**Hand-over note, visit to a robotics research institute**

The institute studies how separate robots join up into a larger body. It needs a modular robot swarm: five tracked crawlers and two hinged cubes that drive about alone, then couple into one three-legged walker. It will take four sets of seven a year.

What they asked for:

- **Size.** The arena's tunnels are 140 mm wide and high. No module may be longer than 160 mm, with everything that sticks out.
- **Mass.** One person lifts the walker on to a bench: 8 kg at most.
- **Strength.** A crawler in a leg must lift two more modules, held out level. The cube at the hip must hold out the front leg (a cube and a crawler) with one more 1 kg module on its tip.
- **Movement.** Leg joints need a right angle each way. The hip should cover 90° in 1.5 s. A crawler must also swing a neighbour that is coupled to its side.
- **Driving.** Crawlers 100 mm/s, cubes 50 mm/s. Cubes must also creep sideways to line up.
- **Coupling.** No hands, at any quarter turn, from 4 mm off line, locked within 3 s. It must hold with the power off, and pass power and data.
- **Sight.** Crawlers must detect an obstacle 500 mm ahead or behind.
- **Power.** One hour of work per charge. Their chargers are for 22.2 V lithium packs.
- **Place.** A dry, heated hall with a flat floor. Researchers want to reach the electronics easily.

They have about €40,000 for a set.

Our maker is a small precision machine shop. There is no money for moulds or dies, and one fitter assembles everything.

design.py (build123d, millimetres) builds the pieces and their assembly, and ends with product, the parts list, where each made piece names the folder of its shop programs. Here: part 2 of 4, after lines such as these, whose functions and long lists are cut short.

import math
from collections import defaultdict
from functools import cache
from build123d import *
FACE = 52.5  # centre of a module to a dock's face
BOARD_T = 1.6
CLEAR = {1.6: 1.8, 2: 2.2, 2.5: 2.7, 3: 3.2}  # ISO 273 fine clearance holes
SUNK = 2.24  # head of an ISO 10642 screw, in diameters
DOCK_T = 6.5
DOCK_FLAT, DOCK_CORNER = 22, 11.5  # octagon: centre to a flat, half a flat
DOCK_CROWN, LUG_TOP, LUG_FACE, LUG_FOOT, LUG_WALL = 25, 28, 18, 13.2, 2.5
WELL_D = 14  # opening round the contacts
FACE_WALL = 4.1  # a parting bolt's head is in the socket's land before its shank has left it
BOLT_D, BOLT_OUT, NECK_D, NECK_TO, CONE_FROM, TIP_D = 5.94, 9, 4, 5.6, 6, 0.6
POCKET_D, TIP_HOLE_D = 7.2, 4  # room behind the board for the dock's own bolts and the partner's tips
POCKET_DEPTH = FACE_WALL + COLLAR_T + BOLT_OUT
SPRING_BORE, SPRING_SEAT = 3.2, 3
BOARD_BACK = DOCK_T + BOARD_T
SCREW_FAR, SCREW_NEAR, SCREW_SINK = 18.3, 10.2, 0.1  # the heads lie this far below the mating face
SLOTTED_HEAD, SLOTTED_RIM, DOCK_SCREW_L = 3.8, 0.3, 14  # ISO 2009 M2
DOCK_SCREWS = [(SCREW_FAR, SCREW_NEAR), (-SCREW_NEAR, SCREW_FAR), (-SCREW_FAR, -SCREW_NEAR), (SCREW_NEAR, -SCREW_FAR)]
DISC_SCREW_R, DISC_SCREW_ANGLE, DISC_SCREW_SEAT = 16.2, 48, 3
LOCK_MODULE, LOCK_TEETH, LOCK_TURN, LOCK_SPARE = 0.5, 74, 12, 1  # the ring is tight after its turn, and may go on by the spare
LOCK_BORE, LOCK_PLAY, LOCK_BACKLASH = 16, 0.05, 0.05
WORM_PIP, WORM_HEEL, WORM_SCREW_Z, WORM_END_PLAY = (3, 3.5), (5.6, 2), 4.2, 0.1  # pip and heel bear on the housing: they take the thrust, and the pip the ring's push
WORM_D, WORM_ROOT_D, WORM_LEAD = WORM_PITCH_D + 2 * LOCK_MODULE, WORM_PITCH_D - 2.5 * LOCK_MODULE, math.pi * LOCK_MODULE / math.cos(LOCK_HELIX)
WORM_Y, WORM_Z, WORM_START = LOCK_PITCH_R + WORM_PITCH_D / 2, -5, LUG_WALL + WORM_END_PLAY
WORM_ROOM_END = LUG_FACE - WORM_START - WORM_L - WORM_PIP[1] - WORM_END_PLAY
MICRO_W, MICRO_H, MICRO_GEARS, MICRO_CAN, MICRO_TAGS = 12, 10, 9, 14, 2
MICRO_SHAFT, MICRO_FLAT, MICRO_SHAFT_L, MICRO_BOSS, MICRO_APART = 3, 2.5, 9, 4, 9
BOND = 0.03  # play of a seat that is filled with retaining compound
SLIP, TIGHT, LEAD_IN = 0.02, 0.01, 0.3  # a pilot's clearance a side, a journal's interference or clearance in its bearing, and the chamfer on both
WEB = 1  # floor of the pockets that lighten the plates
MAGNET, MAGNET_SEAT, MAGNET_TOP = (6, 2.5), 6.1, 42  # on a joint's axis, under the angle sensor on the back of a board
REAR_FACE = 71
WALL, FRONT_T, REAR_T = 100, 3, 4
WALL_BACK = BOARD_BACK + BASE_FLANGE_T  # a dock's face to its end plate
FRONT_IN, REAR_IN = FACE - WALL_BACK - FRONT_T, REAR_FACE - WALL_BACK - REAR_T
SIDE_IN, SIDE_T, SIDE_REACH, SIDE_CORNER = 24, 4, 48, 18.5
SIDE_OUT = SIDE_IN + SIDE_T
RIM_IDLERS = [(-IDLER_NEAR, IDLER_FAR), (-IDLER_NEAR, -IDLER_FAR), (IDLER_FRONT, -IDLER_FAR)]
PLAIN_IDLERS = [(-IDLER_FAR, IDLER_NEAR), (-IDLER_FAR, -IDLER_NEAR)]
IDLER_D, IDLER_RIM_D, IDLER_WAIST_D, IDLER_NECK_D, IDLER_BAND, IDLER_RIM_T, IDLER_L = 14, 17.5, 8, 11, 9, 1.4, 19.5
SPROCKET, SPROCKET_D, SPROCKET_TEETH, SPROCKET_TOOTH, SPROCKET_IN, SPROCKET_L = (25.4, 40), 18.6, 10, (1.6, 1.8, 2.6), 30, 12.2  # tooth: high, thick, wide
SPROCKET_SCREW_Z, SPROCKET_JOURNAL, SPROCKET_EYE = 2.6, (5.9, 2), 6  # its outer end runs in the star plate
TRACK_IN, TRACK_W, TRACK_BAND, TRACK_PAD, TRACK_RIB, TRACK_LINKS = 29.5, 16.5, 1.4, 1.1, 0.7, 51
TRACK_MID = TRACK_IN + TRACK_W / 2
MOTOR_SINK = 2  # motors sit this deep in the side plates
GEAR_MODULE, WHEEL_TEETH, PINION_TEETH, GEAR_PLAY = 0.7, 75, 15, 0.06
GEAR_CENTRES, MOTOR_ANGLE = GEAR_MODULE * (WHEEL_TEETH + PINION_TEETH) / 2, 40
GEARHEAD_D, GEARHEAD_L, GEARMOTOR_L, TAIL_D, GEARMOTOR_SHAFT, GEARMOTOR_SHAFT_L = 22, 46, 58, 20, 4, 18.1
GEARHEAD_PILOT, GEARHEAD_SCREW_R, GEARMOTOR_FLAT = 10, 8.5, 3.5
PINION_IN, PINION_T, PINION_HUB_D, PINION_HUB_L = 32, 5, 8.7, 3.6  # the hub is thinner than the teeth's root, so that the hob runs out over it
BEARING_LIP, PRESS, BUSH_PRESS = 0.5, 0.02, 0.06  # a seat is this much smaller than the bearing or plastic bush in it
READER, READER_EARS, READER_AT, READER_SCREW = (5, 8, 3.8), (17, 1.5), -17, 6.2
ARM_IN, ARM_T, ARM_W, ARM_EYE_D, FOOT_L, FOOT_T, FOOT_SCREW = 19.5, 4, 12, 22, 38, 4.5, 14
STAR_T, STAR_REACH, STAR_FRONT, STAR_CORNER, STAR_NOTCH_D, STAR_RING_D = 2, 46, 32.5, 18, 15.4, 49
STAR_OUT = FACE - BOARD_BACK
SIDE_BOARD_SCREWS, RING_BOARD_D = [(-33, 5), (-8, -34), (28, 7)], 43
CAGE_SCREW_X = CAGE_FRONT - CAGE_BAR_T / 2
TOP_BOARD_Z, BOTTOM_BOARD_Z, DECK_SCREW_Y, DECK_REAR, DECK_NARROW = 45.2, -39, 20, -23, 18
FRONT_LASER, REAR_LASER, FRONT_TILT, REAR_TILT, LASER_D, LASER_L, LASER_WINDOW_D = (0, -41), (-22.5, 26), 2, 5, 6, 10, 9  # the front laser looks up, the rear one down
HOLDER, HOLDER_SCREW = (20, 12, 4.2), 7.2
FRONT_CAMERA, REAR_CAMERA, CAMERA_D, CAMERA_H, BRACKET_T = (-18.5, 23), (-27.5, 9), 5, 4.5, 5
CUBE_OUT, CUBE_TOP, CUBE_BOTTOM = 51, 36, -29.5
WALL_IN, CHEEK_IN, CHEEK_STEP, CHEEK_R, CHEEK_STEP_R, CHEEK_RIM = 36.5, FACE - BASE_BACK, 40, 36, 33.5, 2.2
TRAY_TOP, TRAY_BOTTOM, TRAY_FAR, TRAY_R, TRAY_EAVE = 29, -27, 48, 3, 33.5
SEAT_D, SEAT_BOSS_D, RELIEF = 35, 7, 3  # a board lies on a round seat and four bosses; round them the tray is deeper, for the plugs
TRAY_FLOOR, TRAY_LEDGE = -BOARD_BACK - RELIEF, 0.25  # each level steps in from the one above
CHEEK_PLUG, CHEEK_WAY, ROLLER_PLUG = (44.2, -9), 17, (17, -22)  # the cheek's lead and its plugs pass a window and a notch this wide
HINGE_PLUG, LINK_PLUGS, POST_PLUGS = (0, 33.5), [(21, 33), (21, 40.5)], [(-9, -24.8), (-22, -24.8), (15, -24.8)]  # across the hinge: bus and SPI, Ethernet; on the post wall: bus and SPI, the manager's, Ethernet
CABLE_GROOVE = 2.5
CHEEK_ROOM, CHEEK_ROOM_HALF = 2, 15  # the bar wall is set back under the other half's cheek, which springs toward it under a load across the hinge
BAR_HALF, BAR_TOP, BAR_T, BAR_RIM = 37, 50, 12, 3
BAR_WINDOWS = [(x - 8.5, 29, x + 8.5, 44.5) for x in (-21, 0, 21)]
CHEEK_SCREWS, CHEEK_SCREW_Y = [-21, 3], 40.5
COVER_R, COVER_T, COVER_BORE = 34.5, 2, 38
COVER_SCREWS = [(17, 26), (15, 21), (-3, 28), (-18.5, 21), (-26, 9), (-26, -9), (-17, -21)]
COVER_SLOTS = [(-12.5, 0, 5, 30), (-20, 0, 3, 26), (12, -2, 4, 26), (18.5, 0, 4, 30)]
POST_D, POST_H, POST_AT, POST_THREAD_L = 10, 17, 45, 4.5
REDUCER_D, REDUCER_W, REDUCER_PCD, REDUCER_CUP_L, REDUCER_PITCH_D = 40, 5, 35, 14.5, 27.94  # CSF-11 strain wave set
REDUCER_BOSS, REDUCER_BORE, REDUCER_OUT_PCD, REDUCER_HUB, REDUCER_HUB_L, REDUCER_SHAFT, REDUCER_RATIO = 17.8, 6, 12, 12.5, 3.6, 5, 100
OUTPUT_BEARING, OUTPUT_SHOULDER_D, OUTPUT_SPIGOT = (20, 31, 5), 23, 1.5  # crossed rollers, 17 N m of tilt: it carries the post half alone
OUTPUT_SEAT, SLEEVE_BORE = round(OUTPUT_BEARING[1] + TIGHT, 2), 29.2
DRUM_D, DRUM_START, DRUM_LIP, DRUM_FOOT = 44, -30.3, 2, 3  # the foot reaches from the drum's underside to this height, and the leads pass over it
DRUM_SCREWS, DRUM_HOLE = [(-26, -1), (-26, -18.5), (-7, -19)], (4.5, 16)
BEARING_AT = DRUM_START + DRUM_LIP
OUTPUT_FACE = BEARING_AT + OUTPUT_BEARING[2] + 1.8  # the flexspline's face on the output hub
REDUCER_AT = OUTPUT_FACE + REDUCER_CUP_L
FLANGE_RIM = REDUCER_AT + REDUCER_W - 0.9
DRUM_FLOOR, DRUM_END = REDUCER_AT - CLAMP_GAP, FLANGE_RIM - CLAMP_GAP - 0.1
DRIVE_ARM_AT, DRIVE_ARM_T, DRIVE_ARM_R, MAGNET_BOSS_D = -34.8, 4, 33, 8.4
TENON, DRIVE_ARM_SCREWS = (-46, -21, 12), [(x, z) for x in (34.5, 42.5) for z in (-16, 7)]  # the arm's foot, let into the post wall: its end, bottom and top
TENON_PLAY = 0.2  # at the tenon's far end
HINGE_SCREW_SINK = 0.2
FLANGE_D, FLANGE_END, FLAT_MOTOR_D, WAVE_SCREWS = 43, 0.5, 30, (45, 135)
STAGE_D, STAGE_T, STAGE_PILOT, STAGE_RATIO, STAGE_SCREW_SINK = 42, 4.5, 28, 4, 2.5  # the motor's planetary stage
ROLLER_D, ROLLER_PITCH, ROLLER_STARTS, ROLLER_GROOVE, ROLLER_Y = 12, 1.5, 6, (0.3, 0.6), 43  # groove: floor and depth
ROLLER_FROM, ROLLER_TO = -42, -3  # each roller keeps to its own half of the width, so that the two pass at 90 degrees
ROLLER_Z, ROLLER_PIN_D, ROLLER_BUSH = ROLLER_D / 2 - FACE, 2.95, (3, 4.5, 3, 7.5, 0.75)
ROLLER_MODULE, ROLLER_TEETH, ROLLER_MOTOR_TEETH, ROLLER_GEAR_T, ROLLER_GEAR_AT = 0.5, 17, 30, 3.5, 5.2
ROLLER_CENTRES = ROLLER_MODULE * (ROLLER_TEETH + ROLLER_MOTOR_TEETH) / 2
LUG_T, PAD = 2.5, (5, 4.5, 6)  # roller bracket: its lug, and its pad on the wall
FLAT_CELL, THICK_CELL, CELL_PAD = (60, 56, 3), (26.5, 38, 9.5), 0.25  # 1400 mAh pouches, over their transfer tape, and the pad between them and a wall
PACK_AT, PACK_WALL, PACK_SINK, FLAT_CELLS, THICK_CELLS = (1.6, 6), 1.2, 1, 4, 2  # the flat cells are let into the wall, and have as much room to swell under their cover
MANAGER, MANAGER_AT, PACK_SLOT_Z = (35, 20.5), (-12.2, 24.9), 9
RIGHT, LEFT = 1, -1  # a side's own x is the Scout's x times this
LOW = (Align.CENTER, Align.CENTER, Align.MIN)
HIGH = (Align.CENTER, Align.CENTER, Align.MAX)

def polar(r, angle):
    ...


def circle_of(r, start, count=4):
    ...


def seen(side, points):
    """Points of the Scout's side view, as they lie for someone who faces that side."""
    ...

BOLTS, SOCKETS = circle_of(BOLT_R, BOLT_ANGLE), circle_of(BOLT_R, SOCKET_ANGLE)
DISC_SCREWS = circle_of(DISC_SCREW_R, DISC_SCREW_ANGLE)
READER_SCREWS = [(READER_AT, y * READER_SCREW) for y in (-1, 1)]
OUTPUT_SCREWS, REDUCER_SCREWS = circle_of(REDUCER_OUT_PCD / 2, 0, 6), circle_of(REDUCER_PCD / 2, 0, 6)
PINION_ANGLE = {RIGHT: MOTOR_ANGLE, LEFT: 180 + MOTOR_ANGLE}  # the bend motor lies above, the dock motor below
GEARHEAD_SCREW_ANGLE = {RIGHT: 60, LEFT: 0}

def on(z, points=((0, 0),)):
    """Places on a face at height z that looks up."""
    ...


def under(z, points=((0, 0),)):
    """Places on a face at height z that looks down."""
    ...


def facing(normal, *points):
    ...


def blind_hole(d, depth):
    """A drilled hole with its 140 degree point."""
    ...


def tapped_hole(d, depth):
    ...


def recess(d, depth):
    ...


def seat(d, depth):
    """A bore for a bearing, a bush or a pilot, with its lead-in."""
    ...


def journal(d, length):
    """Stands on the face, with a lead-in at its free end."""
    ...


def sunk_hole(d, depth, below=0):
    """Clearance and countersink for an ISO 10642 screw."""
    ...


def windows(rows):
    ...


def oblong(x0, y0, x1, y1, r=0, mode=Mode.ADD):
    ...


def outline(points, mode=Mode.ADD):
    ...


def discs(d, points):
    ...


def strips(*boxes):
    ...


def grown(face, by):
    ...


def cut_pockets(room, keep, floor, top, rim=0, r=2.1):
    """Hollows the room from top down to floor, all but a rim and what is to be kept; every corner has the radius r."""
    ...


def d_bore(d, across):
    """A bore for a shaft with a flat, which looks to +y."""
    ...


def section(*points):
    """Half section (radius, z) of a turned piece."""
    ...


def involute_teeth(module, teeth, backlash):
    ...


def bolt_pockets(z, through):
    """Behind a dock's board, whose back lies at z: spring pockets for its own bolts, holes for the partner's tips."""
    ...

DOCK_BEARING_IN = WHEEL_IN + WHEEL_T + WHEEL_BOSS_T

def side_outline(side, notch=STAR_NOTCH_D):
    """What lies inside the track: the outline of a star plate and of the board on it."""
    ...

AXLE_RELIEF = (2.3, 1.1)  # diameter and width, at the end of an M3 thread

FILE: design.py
def make_laser_holder(tilt):
    with BuildPart() as holder:
        with BuildSketch():
            RectangleRounded(HOLDER[0], HOLDER[1], 1)
        extrude(amount=-HOLDER[2])
        with on(0, [(-HOLDER_SCREW, 0), (HOLDER_SCREW, 0)]):
            Hole(CLEAR[2] / 2)
        with under(-HOLDER[2], [(-HOLDER_SCREW, 0), (HOLDER_SCREW, 0)]):
            sunk_hole(2, HOLDER[2])
        Cylinder(LASER_D / 2 + 0.05, 2 * LASER_L, rotation=(-tilt, 0, 0), mode=Mode.SUBTRACT)
    return holder.part


def make_front_laser_holder():
    return make_laser_holder(FRONT_TILT)


def make_rear_laser_holder():
    return make_laser_holder(REAR_TILT)


def make_camera_bracket():
    a, b = DOCK_FLAT + 0.4, DOCK_CORNER + 0.2
    with BuildPart() as bracket:
        with BuildSketch():
            outline([(-6, -25.5), (-15, -25.5), (-26, -15), (-26, 28), (-47, 28), (-47, 34), (-6, 34), (-6, DOCK_CROWN + 0.4), (-10.2, DOCK_CROWN + 0.4), (-a, b), (-a, -b), (-b, -a), (-6, -a)])
            windows([(*FRONT_CAMERA, CAMERA_D + 0.3)])
        extrude(amount=BRACKET_T)
    return bracket.part


# ================================================================ Backbone cube

def tray(bar=False, inset=0, eave=None):
    """The recess of a cube's wall, in which its board lies. As far as x = eave the top rim is hollow too."""
    with BuildSketch() as sketch:
        oblong(BAR_RIM - BAR_HALF + inset, TRAY_BOTTOM + inset, TRAY_FAR - inset, TRAY_TOP - inset, TRAY_R)
        if eave:
            oblong(BAR_RIM - BAR_HALF, 0, eave, TRAY_EAVE, TRAY_R)
        if bar:
            oblong(BAR_RIM - BAR_HALF + inset, 0, BAR_HALF - BAR_RIM - inset, BAR_TOP - BAR_RIM - inset, TRAY_R)
    return sketch.sketch


def cheek_tray(inset=0):
    with BuildSketch() as sketch:
        Circle(CHEEK_R - CHEEK_RIM - inset)
        oblong(0, TRAY_BOTTOM + inset, CUBE_OUT - CHEEK_RIM - inset, TRAY_TOP - inset, TRAY_R)
    return sketch.sketch


def cut_tray(shape, back, floor, bosses, ribs, rim=2 * TRAY_LEDGE):
    """The board lies on the seat and the bosses; the ribs stop short of it; between them only a thin floor is left"""
    bosses = [*discs(SEAT_D, [(0, 0)]), *discs(SEAT_BOSS_D, DOCK_SCREWS), *bosses]
    extrude(Pos(0, 0, -BOARD_BACK) * shape, BOARD_BACK, mode=Mode.SUBTRACT)
    cut_pockets(shape, bosses, TRAY_FLOOR, -BOARD_BACK, TRAY_LEDGE, 1.6)
    cut_pockets(shape, [grown(boss, TRAY_LEDGE) for boss in bosses] + ribs, floor, TRAY_FLOOR, rim)
    extrude(lock_motor_room(), MICRO_H, mode=Mode.SUBTRACT)
    with on(-BOARD_BACK):
        recess(WELL_D, -BOARD_BACK - back)
    bolt_pockets(-BOARD_BACK, -BOARD_BACK - back)
    with on(-BOARD_BACK, DOCK_SCREWS):
        recess(2, -BOARD_BACK - back)  # M2


def lock_motor_room():
    with BuildSketch(Plane.XY.offset(WORM_Z - MICRO_H / 2 - 0.3)) as sketch:
        oblong(LUG_FACE - 1, WORM_Y - MICRO_W / 2 - 1, LUG_FACE + MICRO_GEARS + MICRO_CAN + 3, WORM_Y + MICRO_W / 2 + 0.7, 2)
    return sketch.sketch


BRACKETS = [ROLLER_FROM, ROLLER_TO + LUG_T]  # along the hinge
PAD_SCREW_Z = CUBE_BOTTOM + PAD[2] / 2
PAD_SCREWS = [(PAD[0] / 2 - x, PAD_SCREW_Z) for x in BRACKETS]


def make_wall(bar):
    back, front, way = WALL_IN - FACE, CUBE_OUT - FACE, (CHEEK_PLUG[1] - CHEEK_WAY / 2, CHEEK_PLUG[1] + CHEEK_WAY / 2)
    floor, hinge_screws = -BOARD_BACK - back, DRUM_SCREWS if bar else DRIVE_ARM_SCREWS
    groove, mortise = (HINGE_PLUG[0] - 5, THICK_CELL[1] / 2 - 1, LINK_PLUGS[0][0] + 7, CUBE_TOP), (-DRIVE_ARM_AT - DRIVE_ARM_T - SLIP, TENON[1] - 1.6, TENON_PLAY - TENON[0], TENON[2] + 1.6)
    with BuildPart() as wall:
        with BuildSketch(Plane.XY.offset(back)):
            oblong(-CHEEK_IN, CUBE_BOTTOM, CUBE_OUT, CUBE_TOP)
            oblong(ROLLER_GEAR_AT - ROLLER_FROM - 0.9, -CUBE_OUT, FACE + 5, CUBE_BOTTOM + 3.4, 1.6, Mode.SUBTRACT)  # room for the roller's gear
        extrude(amount=front - back)
        bosses = [*discs(8, hinge_screws), *discs(5, PAD_SCREWS), *strips(*[(-FACE, z - 3.3, 8.5 - CHEEK_IN, z + 3.3) for z in CHEEK_SCREWS])]
        if bar:
            with BuildSketch(Plane.XY.offset(front)):
                oblong(-BAR_HALF, 0, BAR_HALF, BAR_TOP, 2)
            extrude(amount=-BAR_T)
            cut_tray(tray(True, eave=TRAY_FAR), back, back + WEB, bosses, strips((-FACE, -24, 0, 6), (groove[0] - 1, groove[1] - 1, groove[2] + 1, FACE), (-FACE, CUBE_TOP - 2, FACE, FACE)))
        else:
            bosses += strips((mortise[0] - 1.5, mortise[1] - 1.5, FACE, mortise[3] + 0.4))
            cut_tray(tray(eave=POST_AT - 4), back, back + PACK_SINK + WEB, bosses, strips((0, -20, FACE, -12), (0, 6, FACE, 14)))
        with BuildSketch(Plane.XY.offset(TRAY_FLOOR)):  # notch for the cheek's lead
            oblong(-FACE, way[0], DRUM_SCREWS[0][0] - 4.4, way[1], 1.6)
        extrude(amount=-TRAY_FLOOR, mode=Mode.SUBTRACT)
        with BuildSketch(Plane.XY.offset(-BOARD_BACK)):  # notch for the roller's leads
            oblong(ROLLER_PLUG[0] - 9, -FACE, ROLLER_PLUG[0] - 3, 0)
            oblong(TRAY_FAR - TRAY_R, -FACE, FACE, TRAY_BOTTOM + TRAY_R)  # the rim is open over the roller's gear
        extrude(amount=BOARD_BACK, mode=Mode.SUBTRACT)
        with BuildSketch(Plane.XY.offset(back)):  # windows
            if bar:
                oblong(25, -20, 45, 10, 3)
                for window in BAR_WINDOWS:
                    oblong(*window, 3)
            else:
                oblong(POST_PLUGS[1][0] - 6, TRAY_BOTTOM + 0.4, POST_PLUGS[0][0] + 7, TRAY_BOTTOM + 6.6, 1.6)
                oblong(POST_PLUGS[2][0] - 6, TRAY_BOTTOM + 0.4, POST_PLUGS[2][0] + 6, TRAY_BOTTOM + 6.6, 1.6)
        extrude(amount=floor, mode=Mode.SUBTRACT)
        with facing((-1, 0, 0), *[(-CHEEK_IN, z, CHEEK_SCREW_Y - FACE) for z in CHEEK_SCREWS]):
            tapped_hole(3, 5.8)
        with under(back, PAD_SCREWS):
            tapped_hole(2, 4.2)
        with on(-BOARD_BACK, hinge_screws):
            sunk_hole(3, floor, HINGE_SCREW_SINK)
        if bar:
            with BuildSketch(Plane.XY.offset(back)):  # the leads lie in this groove when the cube is folded
                oblong(*groove[:3], BAR_TOP, 2)
            extrude(amount=CABLE_GROOVE, mode=Mode.SUBTRACT)
            with BuildSketch(Plane.XY.offset(back)):  # room for the other half's cheek
                oblong(CHEEK_IN, -CHEEK_ROOM_HALF, FACE + 5, CHEEK_ROOM_HALF, 2.1)
            extrude(amount=CHEEK_ROOM, mode=Mode.SUBTRACT)
            with BuildSketch(Plane.XY.offset(front)):  # notch for a lead
                oblong(20, BAR_TOP - 2 * BAR_RIM, 28, BAR_TOP + 1)
            extrude(amount=-3.5, mode=Mode.SUBTRACT)
        else:
            with BuildSketch(Plane.XY.offset(back)):  # for the drive arm's foot
                oblong(*mortise, 1.6)
            extrude(amount=DRIVE_ARM_T, mode=Mode.SUBTRACT)
            with BuildSketch(Plane.XY.offset(back)), Locations((-PACK_AT[0], PACK_AT[1])):  # for the flat cells
                RectangleRounded(FLAT_CELL[0] + 0.4, FLAT_CELL[1] + 0.4, 1.6)
            extrude(amount=PACK_SINK, mode=Mode.SUBTRACT)
            with facing((0, 1, 0), (POST_AT, CUBE_TOP, POST_AT - FACE)):
                tapped_hole(3, POST_THREAD_L + 0.8)
    return wall.part


def make_post_wall():
    return make_wall(False)


def make_bar_wall():
    return make_wall(True)


def make_cheek():
    back, step, front = CHEEK_IN - FACE, CHEEK_STEP - FACE, CUBE_OUT - FACE
    with BuildPart() as cheek:
        for z0, z1, r in ((back, step, CHEEK_STEP_R), (step, front, CHEEK_R)):
            with BuildSketch(Plane.XY.offset(z0)):
                Circle(r)
                outline([(0, CUBE_BOTTOM), (CUBE_OUT, CUBE_BOTTOM), (CUBE_OUT, CUBE_TOP), (28, CUBE_TOP), (22, CUBE_TOP - 4.5), (0, CUBE_TOP - 4.5)])
            extrude(amount=z1 - z0)
        cut_tray(cheek_tray(), back, back + WEB, [], [*discs(5, COVER_SCREWS), *strips((0, -25.5, FACE, -15), (0, -2, FACE, 13))], CHEEK_R - CHEEK_STEP_R)
        with BuildSketch(Plane.XY.offset(TRAY_FLOOR)):  # the top rim is hollow up to the post
            oblong(29, TRAY_TOP + 1.2, POST_AT - 4, CUBE_TOP - 1.5, 2)
        extrude(amount=-TRAY_FLOOR, mode=Mode.SUBTRACT)
        with BuildSketch(Plane.XY.offset(back)), Locations(CHEEK_PLUG):  # the board's socket stands in this window
            RectangleRounded(6, CHEEK_WAY, 1.6)
        extrude(amount=-BOARD_BACK - back, mode=Mode.SUBTRACT)
        with on(-BOARD_BACK, COVER_SCREWS):
            recess(2, -BOARD_BACK - back)  # M2
        with on(TRAY_FLOOR, [(CHEEK_SCREW_Y, z) for z in CHEEK_SCREWS]):
            sunk_hole(3, -BOARD_BACK - back)
        with facing((0, 1, 0), (POST_AT, CUBE_TOP, POST_AT - FACE)):
            tapped_hole(3, POST_THREAD_L + 0.8)
    return cheek.part


def make_cover(slots=(), bore=0):
    with BuildPart() as cover:
        with BuildSketch():
            Circle(COVER_R)
            for x, y, wide, long in slots:
                oblong(x - wide / 2, y - long / 2, x + wide / 2, y + long / 2, 1, Mode.SUBTRACT)
            if bore:
                Circle(bore / 2, mode=Mode.SUBTRACT)
        extrude(amount=COVER_T)
        with under(0, COVER_SCREWS):
            sunk_hole(2, COVER_T)
    return cover.part


def make_cheek_cover():
    return make_cover(COVER_SLOTS)


def make_cheek_ring():
    """The cover behind the drive arm."""
    return make_cover(bore=COVER_BORE)


def make_post():
    r, relief = POST_D / 2, AXLE_RELIEF[0] / 2
    with BuildPart() as post:
        with BuildSketch(Plane.XZ):
            with BuildLine():
                Polyline((0, POST_H), (0, -POST_THREAD_L), (1.1, -POST_THREAD_L), (1.5, 0.4 - POST_THREAD_L), (1.5, -AXLE_RELIEF[1]), (relief, -AXLE_RELIEF[1]), (relief, 0), (r, 0), (r, POST_H - r))
                CenterArc((0, POST_H - r), r, 0, 90)
            make_face()
        revolve(axis=Axis.Z)
    return post.part


def make_drum():
    """The drive's pieces have z along the hinge and x up, so that +y points to the bar wall."""
    with BuildPart() as drum:
        with BuildSketch(Plane.XY.offset(DRUM_START)) as body:
            Circle(DRUM_D / 2)
            oblong(-DRUM_D / 2, 0, DRUM_FOOT, WALL_IN)
            fillet(body.vertices().sort_by_distance((DRUM_FOOT, DRUM_D / 2))[0], 3.2)
            with Locations((-9.8, 28)):  # lightens the foot
                RectangleRounded(10.4, 12, 3.2, mode=Mode.SUBTRACT)
            with Locations((-17.3, 20.5)):
                Circle(3.25, mode=Mode.SUBTRACT)
        extrude(amount=DRUM_END - DRUM_START)
        Hole(OUTPUT_BEARING[1] / 2 - 1.5)
        with on(DRUM_END):
            seat(REDUCER_D, DRUM_END - DRUM_FLOOR)
        with on(DRUM_FLOOR):
            seat(OUTPUT_SEAT, DRUM_FLOOR - BEARING_AT)
        with on(DRUM_FLOOR, REDUCER_SCREWS):
            tapped_hole(2.5, 7.2)
        with under(DRUM_START, [polar((DRUM_D + OUTPUT_BEARING[1]) / 4, 60 * k + turn) for k in range(6) for turn in (20, 40)]):
            blind_hole(*DRUM_HOLE)
        with facing((0, 1, 0), *[(z, WALL_IN, x) for x, z in DRUM_SCREWS]):
            tapped_hole(3, 7)
    return drum.part


def make_bearing_sleeve():
    """Stands between the output bearing's outer ring and the circular spline, whose screws clamp it."""
    with BuildPart() as sleeve:
        with under(REDUCER_AT):
            journal(OUTPUT_SEAT - 2 * SLIP, REDUCER_AT - BEARING_AT - OUTPUT_BEARING[2])
        Hole(SLEEVE_BORE / 2, FACE)
    return sleeve.part


def make_output_hub():
    """Six screws pass from the flexspline through the hub into the drive arm, and shut the bearing's inner ring in between the two."""
    shoulder = BEARING_AT + OUTPUT_BEARING[2]
    with BuildPart() as hub:
        with under(shoulder):
            journal(OUTPUT_BEARING[0] + TIGHT, OUTPUT_BEARING[2] - OUTPUT_SPIGOT)
        with on(shoulder):
            Cylinder(OUTPUT_SHOULDER_D / 2, 1, align=LOW)
            Cylinder(REDUCER_BOSS / 2, OUTPUT_FACE - shoulder, align=LOW)
        with on(OUTPUT_FACE):
            journal(REDUCER_BORE - SLIP, 1.5)
        with on(OUTPUT_FACE, OUTPUT_SCREWS):
            Hole(CLEAR[3] / 2, FACE)
    return hub.part


def make_drive_arm():
    end, bottom, top = TENON
    with BuildPart() as arm:
        with BuildSketch(Plane.XY.offset(DRIVE_ARM_AT)) as plate:  # its shoulders stand clear of the wall; the tenon bears
            Circle(DRIVE_ARM_R)
            oblong(-25, 0.5 - WALL_IN, 25, 0)
            oblong(bottom, -WALL_IN - DRIVE_ARM_T, top, 0)
            fillet([plate.vertices().sort_by_distance((x, 0.5 - WALL_IN))[0] for x in (bottom, top)], 2.1)
            windows([(*polar(22.5, angle), 16) for angle in (0, 45, 90, 135, 180)])
        extrude(amount=DRIVE_ARM_T)
        with BuildSketch(Plane.XY.offset(end)):
            oblong(bottom, -WALL_IN - DRIVE_ARM_T, top, -WALL_IN)
        extrude(amount=DRIVE_ARM_AT + DRIVE_ARM_T - end)
        with on(DRIVE_ARM_AT):
            Cylinder(OUTPUT_SHOULDER_D / 2, BEARING_AT - DRIVE_ARM_AT, align=LOW)
            Cylinder(MAGNET_BOSS_D / 2, MAGNET_TOP + DRIVE_ARM_AT, align=HIGH)
        with on(BEARING_AT):
            journal(OUTPUT_BEARING[0] - TIGHT, OUTPUT_SPIGOT)
        with under(-MAGNET_TOP):
            recess(MAGNET_SEAT, MAGNET[1])
        with on(0, OUTPUT_SCREWS):
            Hole(3 / 2, FACE)  # M3
        with facing((0, -1, 0), *[(z, -WALL_IN - DRIVE_ARM_T, -x) for x, z in DRIVE_ARM_SCREWS if -x < DRIVE_ARM_AT - 2]):
            recess(3, DRIVE_ARM_T)  # M3
        with facing((0, -1, 0), *[(z, -WALL_IN - DRIVE_ARM_T, -x) for x, z in DRIVE_ARM_SCREWS if -x > DRIVE_ARM_AT - 2]):
            tapped_hole(3, DRIVE_ARM_T + 1.2)
    return arm.part


FLANGE_SEAT = REDUCER_AT + REDUCER_W


def make_motor_flange():
    """Centres the motor on the circular spline."""
    with BuildPart() as flange:
        with on(FLANGE_END):
            Cylinder(FLANGE_D / 2, FLANGE_END - FLANGE_RIM, align=HIGH)
        chamfer(flange.edges().sort_by(Axis.Z)[-1], 0.5)
        with under(FLANGE_RIM):
            seat(REDUCER_D, FLANGE_SEAT - FLANGE_RIM)
        with on(FLANGE_END):
            seat(STAGE_PILOT, FLANGE_END - FLANGE_SEAT)
        with on(FLANGE_END, REDUCER_SCREWS):
            recess(CLEAR[2.5], FLANGE_END - FLANGE_SEAT)
    return flange.part


ROLLER_L = ROLLER_TO - ROLLER_FROM
ROLLER_LEAD, ROLLER_END = ROLLER_STARTS * ROLLER_PITCH, ROLLER_BUSH[4] + 0.1
ROLLER_TREAD = ROLLER_L - 2 * ROLLER_END


def make_roller(hand):
    """Its thread is the tread; on a flat floor it doesn't move the cube sideways. z = 0 is the inner face of the outer bracket; where the thread starts, a groove crosses +x."""
    r, start, end = ROLLER_D / 2, -ROLLER_GEAR_AT - ROLLER_GEAR_T, ROLLER_L + LUG_T
    root, step, floor = r - ROLLER_GROOVE[1], 360 / ROLLER_STARTS, 180 * ROLLER_GROOVE[0] / ROLLER_LEAD
    flank = 360 * ROLLER_GROOVE[1] * math.tan(math.radians(30)) / ROLLER_LEAD
    crown = [(root, -floor), (root, 0), (root, floor), ((root + r) / 2, floor + flank / 2), (r, floor + flank), (r, step / 2), (r, step - floor - flank), ((root + r) / 2, step - floor - flank / 2), (root, step - floor)]
    tread = Face(Wire([Edge.make_three_point_arc(*[(*polar(radius, angle + k * step), ROLLER_END) for radius, angle in crown[i:i + 3]]) for k in range(ROLLER_STARTS) for i in (0, 2, 4, 6)]))
    with BuildPart() as roller:
        add(Solid.extrude_linear_with_rotation(tread, (0, 0, ROLLER_END), (0, 0, ROLLER_TREAD), hand * 360 * ROLLER_TREAD / ROLLER_LEAD))
        with under(ROLLER_END):
            journal(ROLLER_PIN_D, ROLLER_END - start)
        with on(ROLLER_END + ROLLER_TREAD):
            journal(ROLLER_PIN_D, end - ROLLER_END - ROLLER_TREAD)
        with BuildSketch(Plane.XY.offset(start)):  # flat for the gear
            oblong(-r, MICRO_FLAT - MICRO_SHAFT / 2, r, r)
        extrude(amount=ROLLER_GEAR_T, mode=Mode.SUBTRACT)
    return roller.part


def make_small_gear(teeth):
    with BuildPart() as gear:
        extrude(involute_teeth(ROLLER_MODULE, teeth, GEAR_PLAY), -ROLLER_GEAR_T)
        extrude(d_bore(MICRO_SHAFT + BOND, MICRO_FLAT + BOND), -ROLLER_GEAR_T, mode=Mode.SUBTRACT)
    return gear.part


def make_roller_gear():
    return make_small_gear(ROLLER_TEETH)


def make_roller_motor_gear():
    return make_small_gear(ROLLER_MOTOR_TEETH)


def make_roller_bracket():
    """z along the roller, x outward from the hinge, y up."""
    wall, pad, half = WALL_IN - ROLLER_Y, CUBE_BOTTOM - ROLLER_Z, MICRO_W / 2 + 0.5
    with BuildPart() as bracket:
        with BuildSketch():
            Circle(5)
            outline([(5, 0), (half, 6), (half, pad), (wall, pad), (wall, pad + 1), (wall - PAD[1], pad + 1), (wall - PAD[1], pad - 3), (-5, 0)])
            windows([(0, 0, ROLLER_BUSH[1]), (0, ROLLER_CENTRES, MICRO_BOSS + 0.2)] + [(x * MICRO_APART / 2, ROLLER_CENTRES, CLEAR[1.6]) for x in (-1, 1)])
        extrude(amount=-LUG_T)
        with BuildSketch():
            oblong(wall - PAD[1], pad, wall, pad + PAD[2])
        extrude(amount=-PAD[0])
        with on(0, [(wall + 0.9, pad + 0.9)]):  # relief for the wall's edge
            recess(2.8, PAD[0])
        with facing((-1, 0, 0), (wall - PAD[1], pad + PAD[2] / 2, -PAD[0] / 2)):
            recess(CLEAR[2], PAD[1])
    return bracket.part


PACK_T = CELL_PAD + FLAT_CELLS * FLAT_CELL[2] + PACK_WALL


def make_cell_cover():
    """Lies on z = 0 with its open side up."""
    with BuildPart() as cover:
        Box(FLAT_CELL[0] + 0.2 + 2 * PACK_WALL, FLAT_CELL[1] + 0.2 + 2 * PACK_WALL, PACK_T, align=LOW)
        with on(PACK_WALL):
            Box(FLAT_CELL[0] + 0.2, FLAT_CELL[1] + 0.2, PACK_T, align=LOW, mode=Mode.SUBTRACT)
        with BuildSketch():
            oblong(-24, -12, -20.5, 16, 1)
            oblong(-22, 19, -10, 26, 2)
            oblong(12, PACK_SLOT_Z - PACK_AT[1] - 3, 30, PACK_SLOT_Z - PACK_AT[1] + 3, 2)  # way for the cells' leads
        extrude(amount=PACK_WALL, mode=Mode.SUBTRACT)
        with BuildSketch(Plane.XY.offset(PACK_WALL)):  # opening for the cells' tabs
            oblong(-22, -FLAT_CELL[1], 4, -FLAT_CELL[1] / 2)
        extrude(amount=PACK_T, mode=Mode.SUBTRACT)
    return cover.part


# ================================================================ boards, bare; the underside lies on z = 0

def dock_cutouts(screws, screw_d, motor):
    windows([(*p, POCKET_D + 0.2) for p in BOLTS] + [(*p, 5.4) for p in SOCKETS] + [(*p, CLEAR[screw_d]) for p in screws])
    if motor:
        oblong(WORM_ROOM_END, WORM_Y - WORM_D / 2 - 0.5, LUG_FACE, WORM_Y + WORM_D / 2 + 0.5, 1, Mode.SUBTRACT)
        oblong(LUG_FACE - 5, WORM_Y - MICRO_W / 2 - 0.5, LUG_FACE + MICRO_GEARS + MICRO_CAN + motor, WORM_Y + MICRO_W / 2 + 0.5, 1, Mode.SUBTRACT)


def make_end_board(laser):
    with BuildPart() as board:
        with BuildSketch():
            Rectangle(WALL - 2, WALL - 3)
            windows([(x * WALL / 2, y * WALL / 2, 15) for x in (-1, 1) for y in (-1, 1)] + [(*laser, LASER_WINDOW_D)])
            dock_cutouts(DOCK_SCREWS, 2, 3)
        extrude(amount=BOARD_T)
    return board.part


def make_front_board():
    return make_end_board(FRONT_LASER)


def make_rear_board():
    return make_end_board(REAR_LASER)


def make_right_board():
    with BuildPart() as board:
        with BuildSketch():
            add(side_outline(RIGHT, STAR_NOTCH_D + 1))
            dock_cutouts(DISC_SCREWS, 1.6, 0)
        extrude(amount=BOARD_T)
    return board.part


def make_left_board():
    with BuildPart() as board:
        with BuildSketch():
            add(side_outline(LEFT, STAR_NOTCH_D + 1))
            windows([(0, 0, RING_BOARD_D + 1.5)] + [(*p, CLEAR[2]) for p in seen(LEFT, SIDE_BOARD_SCREWS)])
        extrude(amount=BOARD_T)
    return board.part


def make_ring_board():
    with BuildPart() as board:
        with BuildSketch():
            Circle(RING_BOARD_D / 2)
            dock_cutouts(DISC_SCREWS, 1.6, 0)
        extrude(amount=BOARD_T)
    return board.part


def make_deck_board(front, screw_y, motor_notches):
    """Narrow at the rear, where the arms pass."""
    with BuildPart() as board:
        with BuildSketch():
            oblong(DECK_REAR, -DECK_NARROW, front, DECK_NARROW, 1)
            oblong(ARM_W / 2 + 0.6, 0.5 - SIDE_IN, front, SIDE_IN - 0.5, 1)
            for y in (-1, 1) if motor_notches else ():
                with Locations((SPROCKET[0], y * SIDE_IN)):
                    RectangleRounded(MICRO_W + 1, 7, 1, mode=Mode.SUBTRACT)
            windows([(CAGE_SCREW_X, y * screw_y, 2.4) for y in (-1, 1)])
        extrude(amount=BOARD_T)
    return board.part


def make_top_board():
    return make_deck_board(FRONT_IN - 1.5, DECK_SCREW_Y, True)


def make_bottom_board():
    return make_deck_board(FRONT_IN - HOLDER[2] - 2.5, DECK_NARROW - 4, False)


def make_tray_board(shape):
    with BuildPart() as board:
        with BuildSketch():
            add(shape)
            dock_cutouts(DOCK_SCREWS, 2, 10)
            oblong(LUG_FACE - 5, WORM_Y, FACE, TRAY_TOP + 0.5, 1, Mode.SUBTRACT)
        extrude(amount=BOARD_T)
    return board.part


def make_cheek_board():
    return make_tray_board(cheek_tray(0.4))


def make_post_board():
    return make_tray_board(tray(False, 0.4))


def make_core_board():
    return make_tray_board(tray(True, 0.4))


def make_manager_board():
    with BuildPart() as board:
        with BuildSketch():
            RectangleRounded(*MANAGER, 1)
        extrude(amount=BOARD_T)
    return board.part

# ================================================================ bought parts

def make_screw(kind, d, length):
    """The origin lies on the face that bears on the work; for a countersunk or set screw, on its top."""
    with BuildPart() as screw:
        Cylinder(d / 2, length, align=HIGH)
        top, key = 0, {1.6: 1.5, 2: 1.3, 2.5: 1.5, 3: 2}.get(d)
        if kind == "ISO10642":
            Cone(d / 2, SUNK * d / 2, (SUNK - 1) * d / 2, align=HIGH)
        elif kind == "ISO4762":
            top, key = d, {1.6: 1.5, 2: 1.5, 2.5: 2, 3: 2.5}[d]
            Cylinder({1.6: 3, 2: 3.8, 2.5: 4.5, 3: 5.5}[d] / 2, top, align=LOW)
        elif kind == "ISO4026":
            key = {1.6: 0.7, 2: 0.9, 3: 1.5}[d]
        else:  # pan head
            top = 0.8 * d
            Cylinder(d / 2 + 1, top, align=LOW)
            fillet(screw.edges().sort_by(Axis.Z)[-1], top / 2)
        with BuildSketch(Plane.XY.offset(top)):
            if kind in ("ISO7045", "TAPPING"):
                Rectangle(d, 0.5)
                Rectangle(0.5, d)
            else:
                RegularPolygon(key / 2, 6, major_radius=False)
        extrude(amount=-0.45 * d, mode=Mode.SUBTRACT)
    return screw.part


def make_slotted_screw(length):
    """ISO 2009 M2; the origin lies on its top."""
    r = SLOTTED_HEAD / 2
    with BuildPart() as screw:
        revolve(section((0, 0), (r, 0), (r, -SLOTTED_RIM), (1, 1 - r - SLOTTED_RIM), (1, -length), (0, -length)), Axis.Z)
        Box(2 * SLOTTED_HEAD, 0.5, 0.5, align=HIGH, mode=Mode.SUBTRACT)
    return screw.part


def make_pin(d, length):
    with BuildPart() as pin:
        Cylinder(d / 2, length, align=LOW)
        chamfer(pin.edges().filter_by(GeomType.CIRCLE), 0.2)
    return pin.part


def make_encoder_reader():
    with BuildPart() as reader:
        Box(*READER, align=LOW)
        Box(READER[0], *READER_EARS, align=LOW)
        with on(0, [(0, y) for _, y in READER_SCREWS]):
            Hole(CLEAR[1.6] / 2)
    return reader.part


def make_sleeve(bore, outside, width):
    with BuildPart() as ring:
        Cylinder(outside / 2, width, align=LOW)
        Hole(bore / 2)
    return ring.part


def make_flanged_bush(bore, outside, length, flange_d, flange_t):
    """The flange stands on z = 0."""
    with BuildPart() as bush:
        Cylinder(flange_d / 2, flange_t, align=LOW)
        Cylinder((outside + BUSH_PRESS) / 2, length - flange_t, align=HIGH)
        Hole(bore / 2)
    return bush.part


def make_inner_ring(bore, outside, width):
    return make_sleeve(bore, bore + 0.36 * (outside - bore), width)


def make_outer_ring(bore, outside, width):
    with BuildPart() as ring:
        Cylinder(outside / 2, width, align=LOW)
        Hole((bore + 0.36 * (outside - bore)) / 2 + 0.02)
        for face in (on(width), under(0)):  # the shields lie below the rings' faces
            with face:
                recess(outside - 0.36 * (outside - bore), 0.3)
    return ring.part


def make_micro_gearbox():
    with BuildPart() as gearbox:
        Box(MICRO_W, MICRO_H, 1.5, align=HIGH)
        with on(1 - MICRO_GEARS):
            Box(MICRO_W, MICRO_H, 1, align=HIGH)
        with on(-0.5, [(MICRO_W / 2 - 1.1, 1.1 - MICRO_H / 2), (1.1 - MICRO_W / 2, MICRO_H / 2 - 1.1)]):
            Cylinder(1, MICRO_GEARS - 1, align=HIGH)
        with on(0.8 - MICRO_GEARS, [(-1.8, -1.8), (2, 1.8)]):  # middle gears
            Cylinder(2.9, 3.2, align=LOW)
        Cylinder(MICRO_BOSS / 2, 0.8, align=LOW)
        Cylinder(MICRO_SHAFT / 2 + 0.03, 4, mode=Mode.SUBTRACT)
        with on(0, [(-MICRO_APART / 2, 0), (MICRO_APART / 2, 0)]):
            recess(1.6, 2)
    return gearbox.part


def make_micro_motor():
    with BuildPart() as motor:
        with BuildSketch(Plane.XY.offset(-MICRO_GEARS)):
            Circle(MICRO_W / 2)
            Rectangle(MICRO_W + 1, MICRO_H, mode=Mode.INTERSECT)
        extrude(amount=-MICRO_CAN)
        with on(-MICRO_GEARS - MICRO_CAN):
            Cylinder(2.5, 1, align=HIGH)
            with Locations((-4, 0), (4, 0)):
                Box(0.4, 1.8, MICRO_TAGS, align=HIGH)
    return motor.part


def make_micro_shaft():
    with BuildPart() as shaft:
        with on(-4.5):
            Cylinder(MICRO_SHAFT / 2, MICRO_SHAFT_L + 4.5, align=LOW)
            Cylinder(3.4, 2.3, align=LOW)  # last gear
        with Locations((0, MICRO_FLAT - MICRO_SHAFT / 2, 1)):
            Box(MICRO_SHAFT, MICRO_SHAFT, MICRO_SHAFT_L, align=(Align.CENTER, Align.MIN, Align.MIN), mode=Mode.SUBTRACT)
    return shaft.part


def make_joint_motor():
    with BuildPart() as motor:
        Cylinder(GEARHEAD_D / 2, GEARHEAD_L, align=HIGH)
        Cylinder(TAIL_D / 2, GEARMOTOR_L, align=HIGH)
        Cylinder(GEARHEAD_PILOT / 2 - SLIP, MOTOR_SINK, align=LOW)
        with on(MOTOR_SINK):
            recess(GEARMOTOR_SHAFT + 0.04, 10)
        with on(0, circle_of(GEARHEAD_SCREW_R, 0, 3)):
            recess(2, 4.5)
    return motor.part


def make_joint_motor_shaft():
    with BuildPart() as shaft:
        with on(MOTOR_SINK - 10):
            Cylinder(GEARMOTOR_SHAFT / 2 - 0.005, GEARMOTOR_SHAFT_L + 10 - MOTOR_SINK, align=LOW)
        with Locations((0, GEARMOTOR_FLAT - GEARMOTOR_SHAFT / 2, MOTOR_SINK + 0.2)):
            Box(GEARMOTOR_SHAFT, GEARMOTOR_SHAFT, GEARMOTOR_SHAFT_L, align=(Align.CENTER, Align.MIN, Align.MIN), mode=Mode.SUBTRACT)
    return shaft.part


def make_circular_spline():
    with BuildPart() as ring:
        Cylinder(REDUCER_D / 2 - 0.005, REDUCER_W, align=LOW)
        chamfer(ring.edges().filter_by(GeomType.CIRCLE), 0.4)
        Hole(0.501 * REDUCER_PITCH_D)
        with PolarLocations(REDUCER_PCD / 2, 6):
            Hole(2.9 / 2)
    return ring.part


FLEXSPLINE_WALL = 0.012 * REDUCER_PITCH_D


def make_flexspline():
    r, t, low, b = 0.4965 * REDUCER_PITCH_D, FLEXSPLINE_WALL, -REDUCER_CUP_L, REDUCER_BOSS / 2
    with BuildPart() as cup:
        revolve(section((0, low), (b, low), (b, low + t / 2), (r - 4 * t, low + t / 2), (r - t / 2, low + 4 * t), (r - t / 2, -t), (r, 0), (r, REDUCER_W - 0.2), (r - 1.5 * t, REDUCER_W - 0.2),
                        (r - 1.5 * t, low + 4.5 * t), (r - 4.5 * t, low + 1.5 * t), (b, low + 1.5 * t), (b, low + 7 * t), (0, low + 7 * t)), Axis.Z)
        Hole(REDUCER_BORE / 2)
        with on(0, OUTPUT_SCREWS):
            Hole(3.4 / 2, FACE)
    return cup.part


def make_wave_generator():
    """Its hub and Oldham coupling lie inside the cup."""
    with BuildPart() as plug:
        Cylinder(0.475 * REDUCER_PITCH_D, REDUCER_W - 0.3, align=LOW)
        Cylinder(REDUCER_HUB / 2, REDUCER_HUB_L, align=HIGH)
        Hole(REDUCER_SHAFT / 2)
        for angle in WAVE_SCREWS:
            with facing(polar(1, angle), (*polar(REDUCER_HUB / 2, angle), -REDUCER_HUB_L / 2)):
                recess(2, REDUCER_HUB / 2)
    return plug.part


def make_hinge_motor_base():
    """The stator's carrier, which houses the planetary stage."""
    with BuildPart() as base:
        Cylinder(STAGE_D / 2, STAGE_T, align=LOW)
        chamfer(base.edges().sort_by(Axis.Z)[-1], 0.5)
        Cylinder(5.5, STAGE_T + 4, align=LOW)
        with under(0):
            journal(STAGE_PILOT - TIGHT, 2)
        Hole(REDUCER_SHAFT / 2 + 0.02)
        with on(STAGE_T, REDUCER_SCREWS):
            recess(4.7, STAGE_SCREW_SINK)
            Hole(CLEAR[2.5] / 2)
    return base.part


def make_hinge_motor_winding():
    with BuildPart() as winding:
        with BuildSketch(Plane.XY.offset(STAGE_T + 0.3)):
            Circle(8)
            with PolarLocations(11.3, 9):
                RectangleRounded(7, 6, 2.2)
            Circle(5.5, mode=Mode.SUBTRACT)
        extrude(amount=3.7)
    return winding.part


def make_hinge_motor_rotor():
    with BuildPart() as rotor:
        with on(STAGE_T + 4.3):
            Cylinder(FLAT_MOTOR_D / 2, 1.4, align=LOW)
            Cylinder(REDUCER_SHAFT / 2 - 0.005, 4.3 + STAGE_T / 2, align=HIGH)
    return rotor.part


def make_hinge_motor_shaft():
    """The planetary stage's output."""
    end = REDUCER_AT - REDUCER_HUB_L - FLANGE_END
    with BuildPart() as shaft:
        with on(end):
            Cylinder(REDUCER_SHAFT / 2 - 0.005, STAGE_T / 2 - 0.1 - end, align=LOW)
        with Locations(Location((*polar(REDUCER_SHAFT / 2 - 0.5, WAVE_SCREWS[0]), end), WAVE_SCREWS[0])):
            Box(REDUCER_SHAFT, REDUCER_SHAFT, REDUCER_HUB_L, align=(Align.MIN, Align.CENTER, Align.MIN), mode=Mode.SUBTRACT)
    return shaft.part


def make_pouch(size):
    with BuildPart() as cell:
        with BuildSketch():
            RectangleRounded(size[0], size[1], 1.5)
        extrude(amount=size[2])
    return cell.part


def make_thick_cell_pad():
    # folded over both ends of the cells, where the cheek cover turns and the motor's screws stand
    length, width, stack = THICK_CELL[0], THICK_CELL[1], THICK_CELLS * THICK_CELL[2]
    with BuildPart() as pad:
        with on(CELL_PAD):
            Box(length + 2 * CELL_PAD, width, stack + CELL_PAD, align=HIGH)
        Box(length, width, stack, align=HIGH, mode=Mode.SUBTRACT)
    return pad.part


def make_laser():
    with BuildPart() as laser:
        Cylinder(LASER_D / 2, LASER_L, align=LOW)
        with on(LASER_L):
            recess(LASER_D - 2, 1)
    return laser.part


def make_camera():
    with BuildPart() as camera:
        Cylinder(CAMERA_D / 2, CAMERA_H, align=LOW)
        with on(CAMERA_H):
            Cone(0.8, 1.6, 0.6, align=HIGH, mode=Mode.SUBTRACT)
    return camera.part


@cache
def track_loop(lift):
    """The line that lies this far outside the wheels, starting on top of the sprocket."""
    wheels = [(*SPROCKET, SPROCKET_D / 2)] + [(*p, IDLER_D / 2) for p in (RIM_IDLERS[0], *PLAIN_IDLERS, *RIM_IDLERS[1:])]
    normals = [math.degrees(math.atan2(b[1] - a[1], b[0] - a[0]) - math.acos((a[2] - b[2]) / math.dist(a[:2], b[:2]))) for a, b in zip(wheels, wheels[1:] + wheels[:1])]
    point = lambda wheel, angle: Vector(wheel[:2]) + Vector(polar(wheel[2] + lift, angle))
    edges = []
    for k, wheel in enumerate(wheels):
        after, start, end = wheels[(k + 1) % len(wheels)], normals[k], normals[(k + 1) % len(wheels)]
        edges.append(Edge.make_line(point(wheel, start), point(after, start)))
        edges.append(Edge.make_three_point_arc(point(after, start), point(after, start + (end - start) % 360 / 2), point(after, end)))
    return Wire(edges)


def make_track():
    line = track_loop(TRACK_BAND / 2)
    link = line.length / TRACK_LINKS
    at = lambda u: Location(line.position_at(u), math.degrees(math.atan2(line.tangent_at(u).Y, line.tangent_at(u).X)) - 90)
    x, pad = TRACK_BAND / 2 + TRACK_PAD, link / 2 - 0.7
    tread = [(TRACK_BAND / 2, -pad), (x, -pad), (x, -0.8), (x + TRACK_RIB, -0.6), (x + TRACK_RIB, 0.6), (x, 0.8), (x, pad), (TRACK_BAND / 2, pad)]
    with BuildPart() as track:
        with BuildSketch():
            outline([tuple((at(((k + 0.5) * link + along) / line.length) * Pos(out, 0)).position)[:2] for k in range(TRACK_LINKS) for out, along in tread])
            add(Face(track_loop(0)), mode=Mode.SUBTRACT)
        extrude(amount=TRACK_W / 2, both=True)
        with Locations(*[at(k / TRACK_LINKS) for k in range(TRACK_LINKS)]):  # holes for the sprocket's teeth
            Box(6, SPROCKET_TOOTH[1] + 1, SPROCKET_TOOTH[2] + 0.6, mode=Mode.SUBTRACT)
    return track.part


# ================================================================ where every copy lies, what moves, and the order of assembly

places, bodies = defaultdict(list), defaultdict(list, {"hip": []})
joins, joints, stops, couples, springs, drives, cables = [], [], [], [], [], [], []
UP, DOWN, FLIP = (0, 0, 1), (0, 0, -1), Rot(180, 0, 0)
MICRO_RATED, MICRO_STALL, MICRO_RPM = 0.069, 0.336, 110


def frame(origin, x, z):
    return Plane(origin, x, z).location


def point(place, *p):
    return [round(v, 4) for v in (place * Pos(*p)).position]


def direction(place, v):
    return [round(c, 6) for c in (place * Pos(*v)).position - place.position]


def spots(place, z, points, turn=Rot()):
    return [place * Pos(p[0], p[1], z) * turn for p in points]


def hinge(name, on_body, place, limits=None, moves=None, axis=UP):
    joints.append({"name": name, "type": "hinge", "on": on_body, "moves": moves or name, "at": point(place, 0, 0, 0), "axis": direction(place, axis), **({"range": limits} if limits else {})})
    return name


def meshed(wheel_angle, bearing, wheel_teeth, pinion_teeth, near):
    """The angle next to near at which a pinion, lying at this bearing from its wheel, is in mesh."""
    pitch = 360 / pinion_teeth
    angle = bearing + 180 + pitch / 2 + (bearing - wheel_angle) * wheel_teeth / pinion_teeth
    return near + (angle - near + pitch / 2) % pitch - pitch / 2


class Group:
    """A subassembly: its copies are given their places and bodies in the order in which they go together."""

    def __init__(self, name):
        self.name, self.steps = name, []

    def copy(self, piece, place, body):
        places[piece].append(place)
        bodies[body].append(name := f"{piece}-{len(places[piece])}")
        return name

    def step(self, names, place, way, travel):
        self.steps.append({"put": names, **({"from": direction(place, way), "travel": travel} if self.steps else {})})
        return names

    def put(self, piece, place, body, way=UP, travel=25):
        return self.step([self.copy(piece, place, body)], place, way, travel)[0]

    def several(self, piece, where, body, way=UP, travel=25):
        return self.step([self.copy(piece, place, body) for place in where], where[0], way, travel)

    def unit(self, pieces, place, on_bodies, way, travel=25):
        return self.step([self.copy(piece, place, body) for piece, body in zip(pieces, on_bodies)], place, way, travel)

    def bearing(self, name, place, housing, shaft, way=UP):
        return self.unit((f"{name} outer ring", f"{name} inner ring"), place, (housing, shaft), way, 12)

    def micro_motor(self, place, body, shaft, turn=0):
        return self.step([self.copy("Micro gearbox", place, body), self.copy("Micro motor", place, body), self.copy("Micro motor shaft", place * Rot(0, 0, turn), shaft)], place, DOWN, 12)

    def add(self, group, place, way=UP, travel=40):
        first = not self.steps
        self.steps += [{"group": group.name, "steps": group.steps}, {"put": ["@" + group.name], **({} if first else {"from": direction(place, way), "travel": travel})}]


def lock(head, name, place, body, housing, shut):
    """Gearmotor, worm and lock ring in an active dock's housing."""
    turned = -LOCK_TURN if shut else 0
    ring_joint = hinge(f"{name} lock ring", body, place, [-turned - LOCK_TURN, -turned])
    motor_at = place * frame((LUG_FACE, WORM_Y, WORM_Z), (0, 1, 0), (-1, 0, 0))
    worm_joint = hinge(f"{name} lock", body, motor_at, [LOCK_TEETH * turned, LOCK_TEETH * (turned + LOCK_TURN)])
    tooth = (turned - 90) * LOCK_TEETH / 360 % 1  # how far the next tooth has gone past the worm's middle, in leads
    drive = Group(f"{name} lock drive")
    gearbox, _, shaft = drive.micro_motor(motor_at, body, worm_joint, phase := 180 - 360 * tooth)
    worm = drive.put("Worm", worm_at := motor_at * Pos(0, 0, WORM_START) * Rot(0, 0, phase), worm_joint)
    drive.put("Set screw M1.6x2", worm_at * frame((0, WORM_D / 2, WORM_SCREW_Z), (1, 0, 0), (0, 1, 0)), worm_joint, travel=5)
    head.add(drive, place, DOWN, 15)
    head.put("Cap screw M1.6x4", motor_at * Pos(-MICRO_APART / 2, 0, LUG_WALL), body, travel=5)
    ring = head.put("Lock ring", place * Pos(0, 0, -FACE_WALL - (0 if shut else LOCK_PLAY)) * Rot(0, 0, turned), ring_joint, DOWN)  # shut, it is wedged between the face wall and the partner's heads
    stops.append({"joint": ring_joint, "at": -turned, "between": [ring, housing]})
    couples.append({"follows": ring_joint, "drive": worm_joint, "ratio": -1 / LOCK_TEETH, "between": [ring, worm]})
    drives.append({"joint": worm_joint, "by": [gearbox, shaft], "rated": MICRO_RATED, "peak": MICRO_STALL, "speed": 6 * MICRO_RPM})
    lock_leads(place, body)


def dock(group, name, place, body, base, board_piece, state, active=True, camera=None):
    """A dock is filled face down, closed with its board, and screwed to the base that is there.
    state: free, pushed (its bolts are in), trodden (they are in until the foot is lifted) or docked (the partner holds its bolts)."""
    sunk = BOLT_OUT if state in ("pushed", "trodden") else 0
    head = Group(f"{name} dock")
    housing = head.put("Dock housing" if active else "Dock disc", place, body)
    if active:
        lock(head, name, place, body, housing, state == "docked")
    bolts, coils = [], []
    for k, (x, y) in enumerate(BOLTS):
        slide = body if state == "docked" else f"{name} bolt {k + 1}"
        bolts.append(head.copy("Cone bolt", place * Pos(x, y, -sunk), slide))
        coils.append(head.copy("Pushed spring" if sunk else "Bolt spring", place * Pos(x, y, -POCKET_DEPTH), body))
        if state != "docked":
            joints.append({"name": slide, "type": "slide", "on": body, "moves": slide, "at": point(place, x, y, 0), "axis": direction(place, UP), "range": [sunk - BOLT_OUT, sunk],
                           **({"lifted": True} if state == "trodden" else {})})
            stops.extend([{"joint": slide, "at": sunk, "between": [bolts[k], housing]}, {"joint": slide, "at": sunk - BOLT_OUT, "between": [bolts[k], base]}])
        springs.append({"copy": coils[k], "from": [body, point(place, x, y, -POCKET_DEPTH)], "to": [slide, point(place, x, y, SPRING_SEAT - sunk)]})
    head.step(bolts, place, DOWN, 25)
    head.step(coils, place, DOWN, 25)  # each stands in its bolt's bore
    soldered = Group(f"{name} board")
    board = soldered.put(board_piece, place * Pos(0, 0, -BOARD_BACK), body)
    for piece, at in [("Contact crown", (0, 0))] + [("Camera", camera)] * bool(camera):
        joins.append([soldered.put(piece, place * Pos(*at, -DOCK_T), body), board, "solder"])
    head.add(soldered, place, DOWN, 25)
    group.add(head, place, UP, 25)
    if active:
        group.several("Dock screw", spots(place, -SCREW_SINK, DOCK_SCREWS), body)
    else:
        group.several("Cap screw M1.6x8", spots(place, -DISC_SCREW_SEAT, DISC_SCREWS), body)
    return {"board": board, "housing": housing}


SIDES = {RIGHT: frame((0, 0, 0), (1, 0, 0), (0, -1, 0)), LEFT: frame((0, 0, 0), (-1, 0, 0), (0, 1, 0))}
FRONT_DOCK, REAR_DOCK = frame((FACE, 0, 0), (0, 1, 0), (1, 0, 0)), frame((-REAR_FACE, 0, 0), (0, -1, 0), (-1, 0, 0))
SIDE_NAME = {RIGHT: "right", LEFT: "left"}


def side_drives(name, side, place, body, hub_body, wheel_angle):
    """A side plate with its bearing, its joint's gearmotor and pinion, and its track's gearmotor and sprocket."""
    group, label = Group(f"{name} {SIDE_NAME[side]} side"), f"{name} {SIDE_NAME[side]}"
    plate = group.put("Right plate" if side == RIGHT else "Left plate", place * Pos(0, 0, SIDE_IN), body)
    outer, inner = group.bearing("Joint bearing", place * Pos(0, 0, SIDE_IN + BEARING_LIP), body, hub_body)
    motor_at = place * Pos(*polar(GEAR_CENTRES, PINION_ANGLE[side]), SIDE_IN + MOTOR_SINK)
    rotor = hinge(f"{name} {'bend' if side == RIGHT else 'turn'} motor", body, motor_at)
    shaft_at = motor_at * Rot(0, 0, meshed(wheel_angle, PINION_ANGLE[side], WHEEL_TEETH, PINION_TEETH, 60 if side == RIGHT else 190))  # the set screw passes between the gearhead's screws
    case_at = motor_at * Rot(0, 0, GEARHEAD_SCREW_ANGLE[side])
    motor = group.step([group.copy("Joint gearmotor", case_at, body), group.copy("Joint gearmotor shaft", shaft_at, rotor)], place, DOWN, 25)
    group.several("Cap screw M2x5", spots(case_at, SIDE_T - MOTOR_SINK, circle_of(GEARHEAD_SCREW_R, 0, 3)), body)
    pinion_at = shaft_at * Pos(0, 0, PINION_IN - SIDE_IN - MOTOR_SINK)
    pinion = group.put("Pinion", pinion_at, rotor)
    group.put("Set screw M2x3", pinion_at * frame((0, GEARMOTOR_FLAT - GEARMOTOR_SHAFT / 2 + 3, -PINION_HUB_L / 2), (1, 0, 0), (0, 1, 0)), rotor, travel=6)
    axle_at = place * Pos(side * SPROCKET[0], SPROCKET[1], 0)
    track_joint = hinge(f"{label} track", body, axle_at * Pos(0, 0, TRACK_MID), axis=(0, 0, -side))
    gearbox, _, shaft = group.micro_motor(axle_at * Pos(0, 0, SIDE_IN + MOTOR_SINK), body, track_joint)
    group.several("Cap screw M1.6x4", spots(axle_at, SIDE_OUT, [(-MICRO_APART / 2, 0), (MICRO_APART / 2, 0)]), body)
    sprocket = group.put("Sprocket", axle_at * Pos(0, 0, SPROCKET_IN), track_joint)
    group.put("Set screw M3x8", axle_at * frame((0, MICRO_FLAT - MICRO_SHAFT / 2 + 8, SPROCKET_IN + SPROCKET_SCREW_Z), (1, 0, 0), (0, 1, 0)), track_joint, travel=12)
    if side == LEFT:
        group.put("Encoder reader", place * Pos(side * READER_AT, 0, SIDE_OUT), body)
        group.several("Cap screw M1.6x4", spots(place, SIDE_OUT + READER_EARS[1], seen(side, READER_SCREWS)), body)
    joins.append([outer, plate, "press"])
    drives.append({"joint": track_joint, "by": [gearbox, shaft], "rated": MICRO_RATED, "peak": MICRO_STALL, "speed": 6 * MICRO_RPM})
    return {"group": group, "inner": inner, "motor": motor, "rotor": rotor, "pinion": pinion, "sprocket": sprocket, "track": track_joint}


def star_plate(name, side, place, body, hub_body, drive):
    """A star plate with the outer bearings of its hub and its pinion."""
    group = Group(f"{name} {SIDE_NAME[side]} star")
    star = group.put("Right star" if side == RIGHT else "Left star", place * Pos(0, 0, STAR_OUT), body)
    small, small_inner = group.bearing("Pinion bearing", place * Pos(*polar(GEAR_CENTRES, PINION_ANGLE[side]), DOCK_BEARING_IN), body, drive["rotor"], DOWN)
    outer, inner = group.bearing("Pivot bearing" if side == RIGHT else "Dock bearing", place * Pos(0, 0, DOCK_BEARING_IN), body, hub_body, DOWN)
    joins.extend([[small, star, "press"], [outer, star, "press"], [small_inner, drive["pinion"], "glue"]])  # retaining compound, of a grade that can be pulled apart
    return group, star, inner


def end_plate(name, piece, place, body, thickness, laser_at, tilt, turn):
    group = Group(name)
    group.put(piece, place * Pos(0, 0, -WALL_BACK), body)
    holder_at = place * Pos(*laser_at, -WALL_BACK - thickness) * Rot(0, 0, turn)
    holder = group.put(f"{piece.split()[0]} laser holder", holder_at, body, DOWN)
    group.several("Sunk screw M2x8", spots(holder_at, -HOLDER[2], [(-HOLDER_SCREW, 0), (HOLDER_SCREW, 0)], FLIP), body)
    joins.append([group.put("Line laser", holder_at * Rot(-tilt, 0, 0) * Pos(0, 0, -4), body, DOWN), holder, "glue"])
    return group
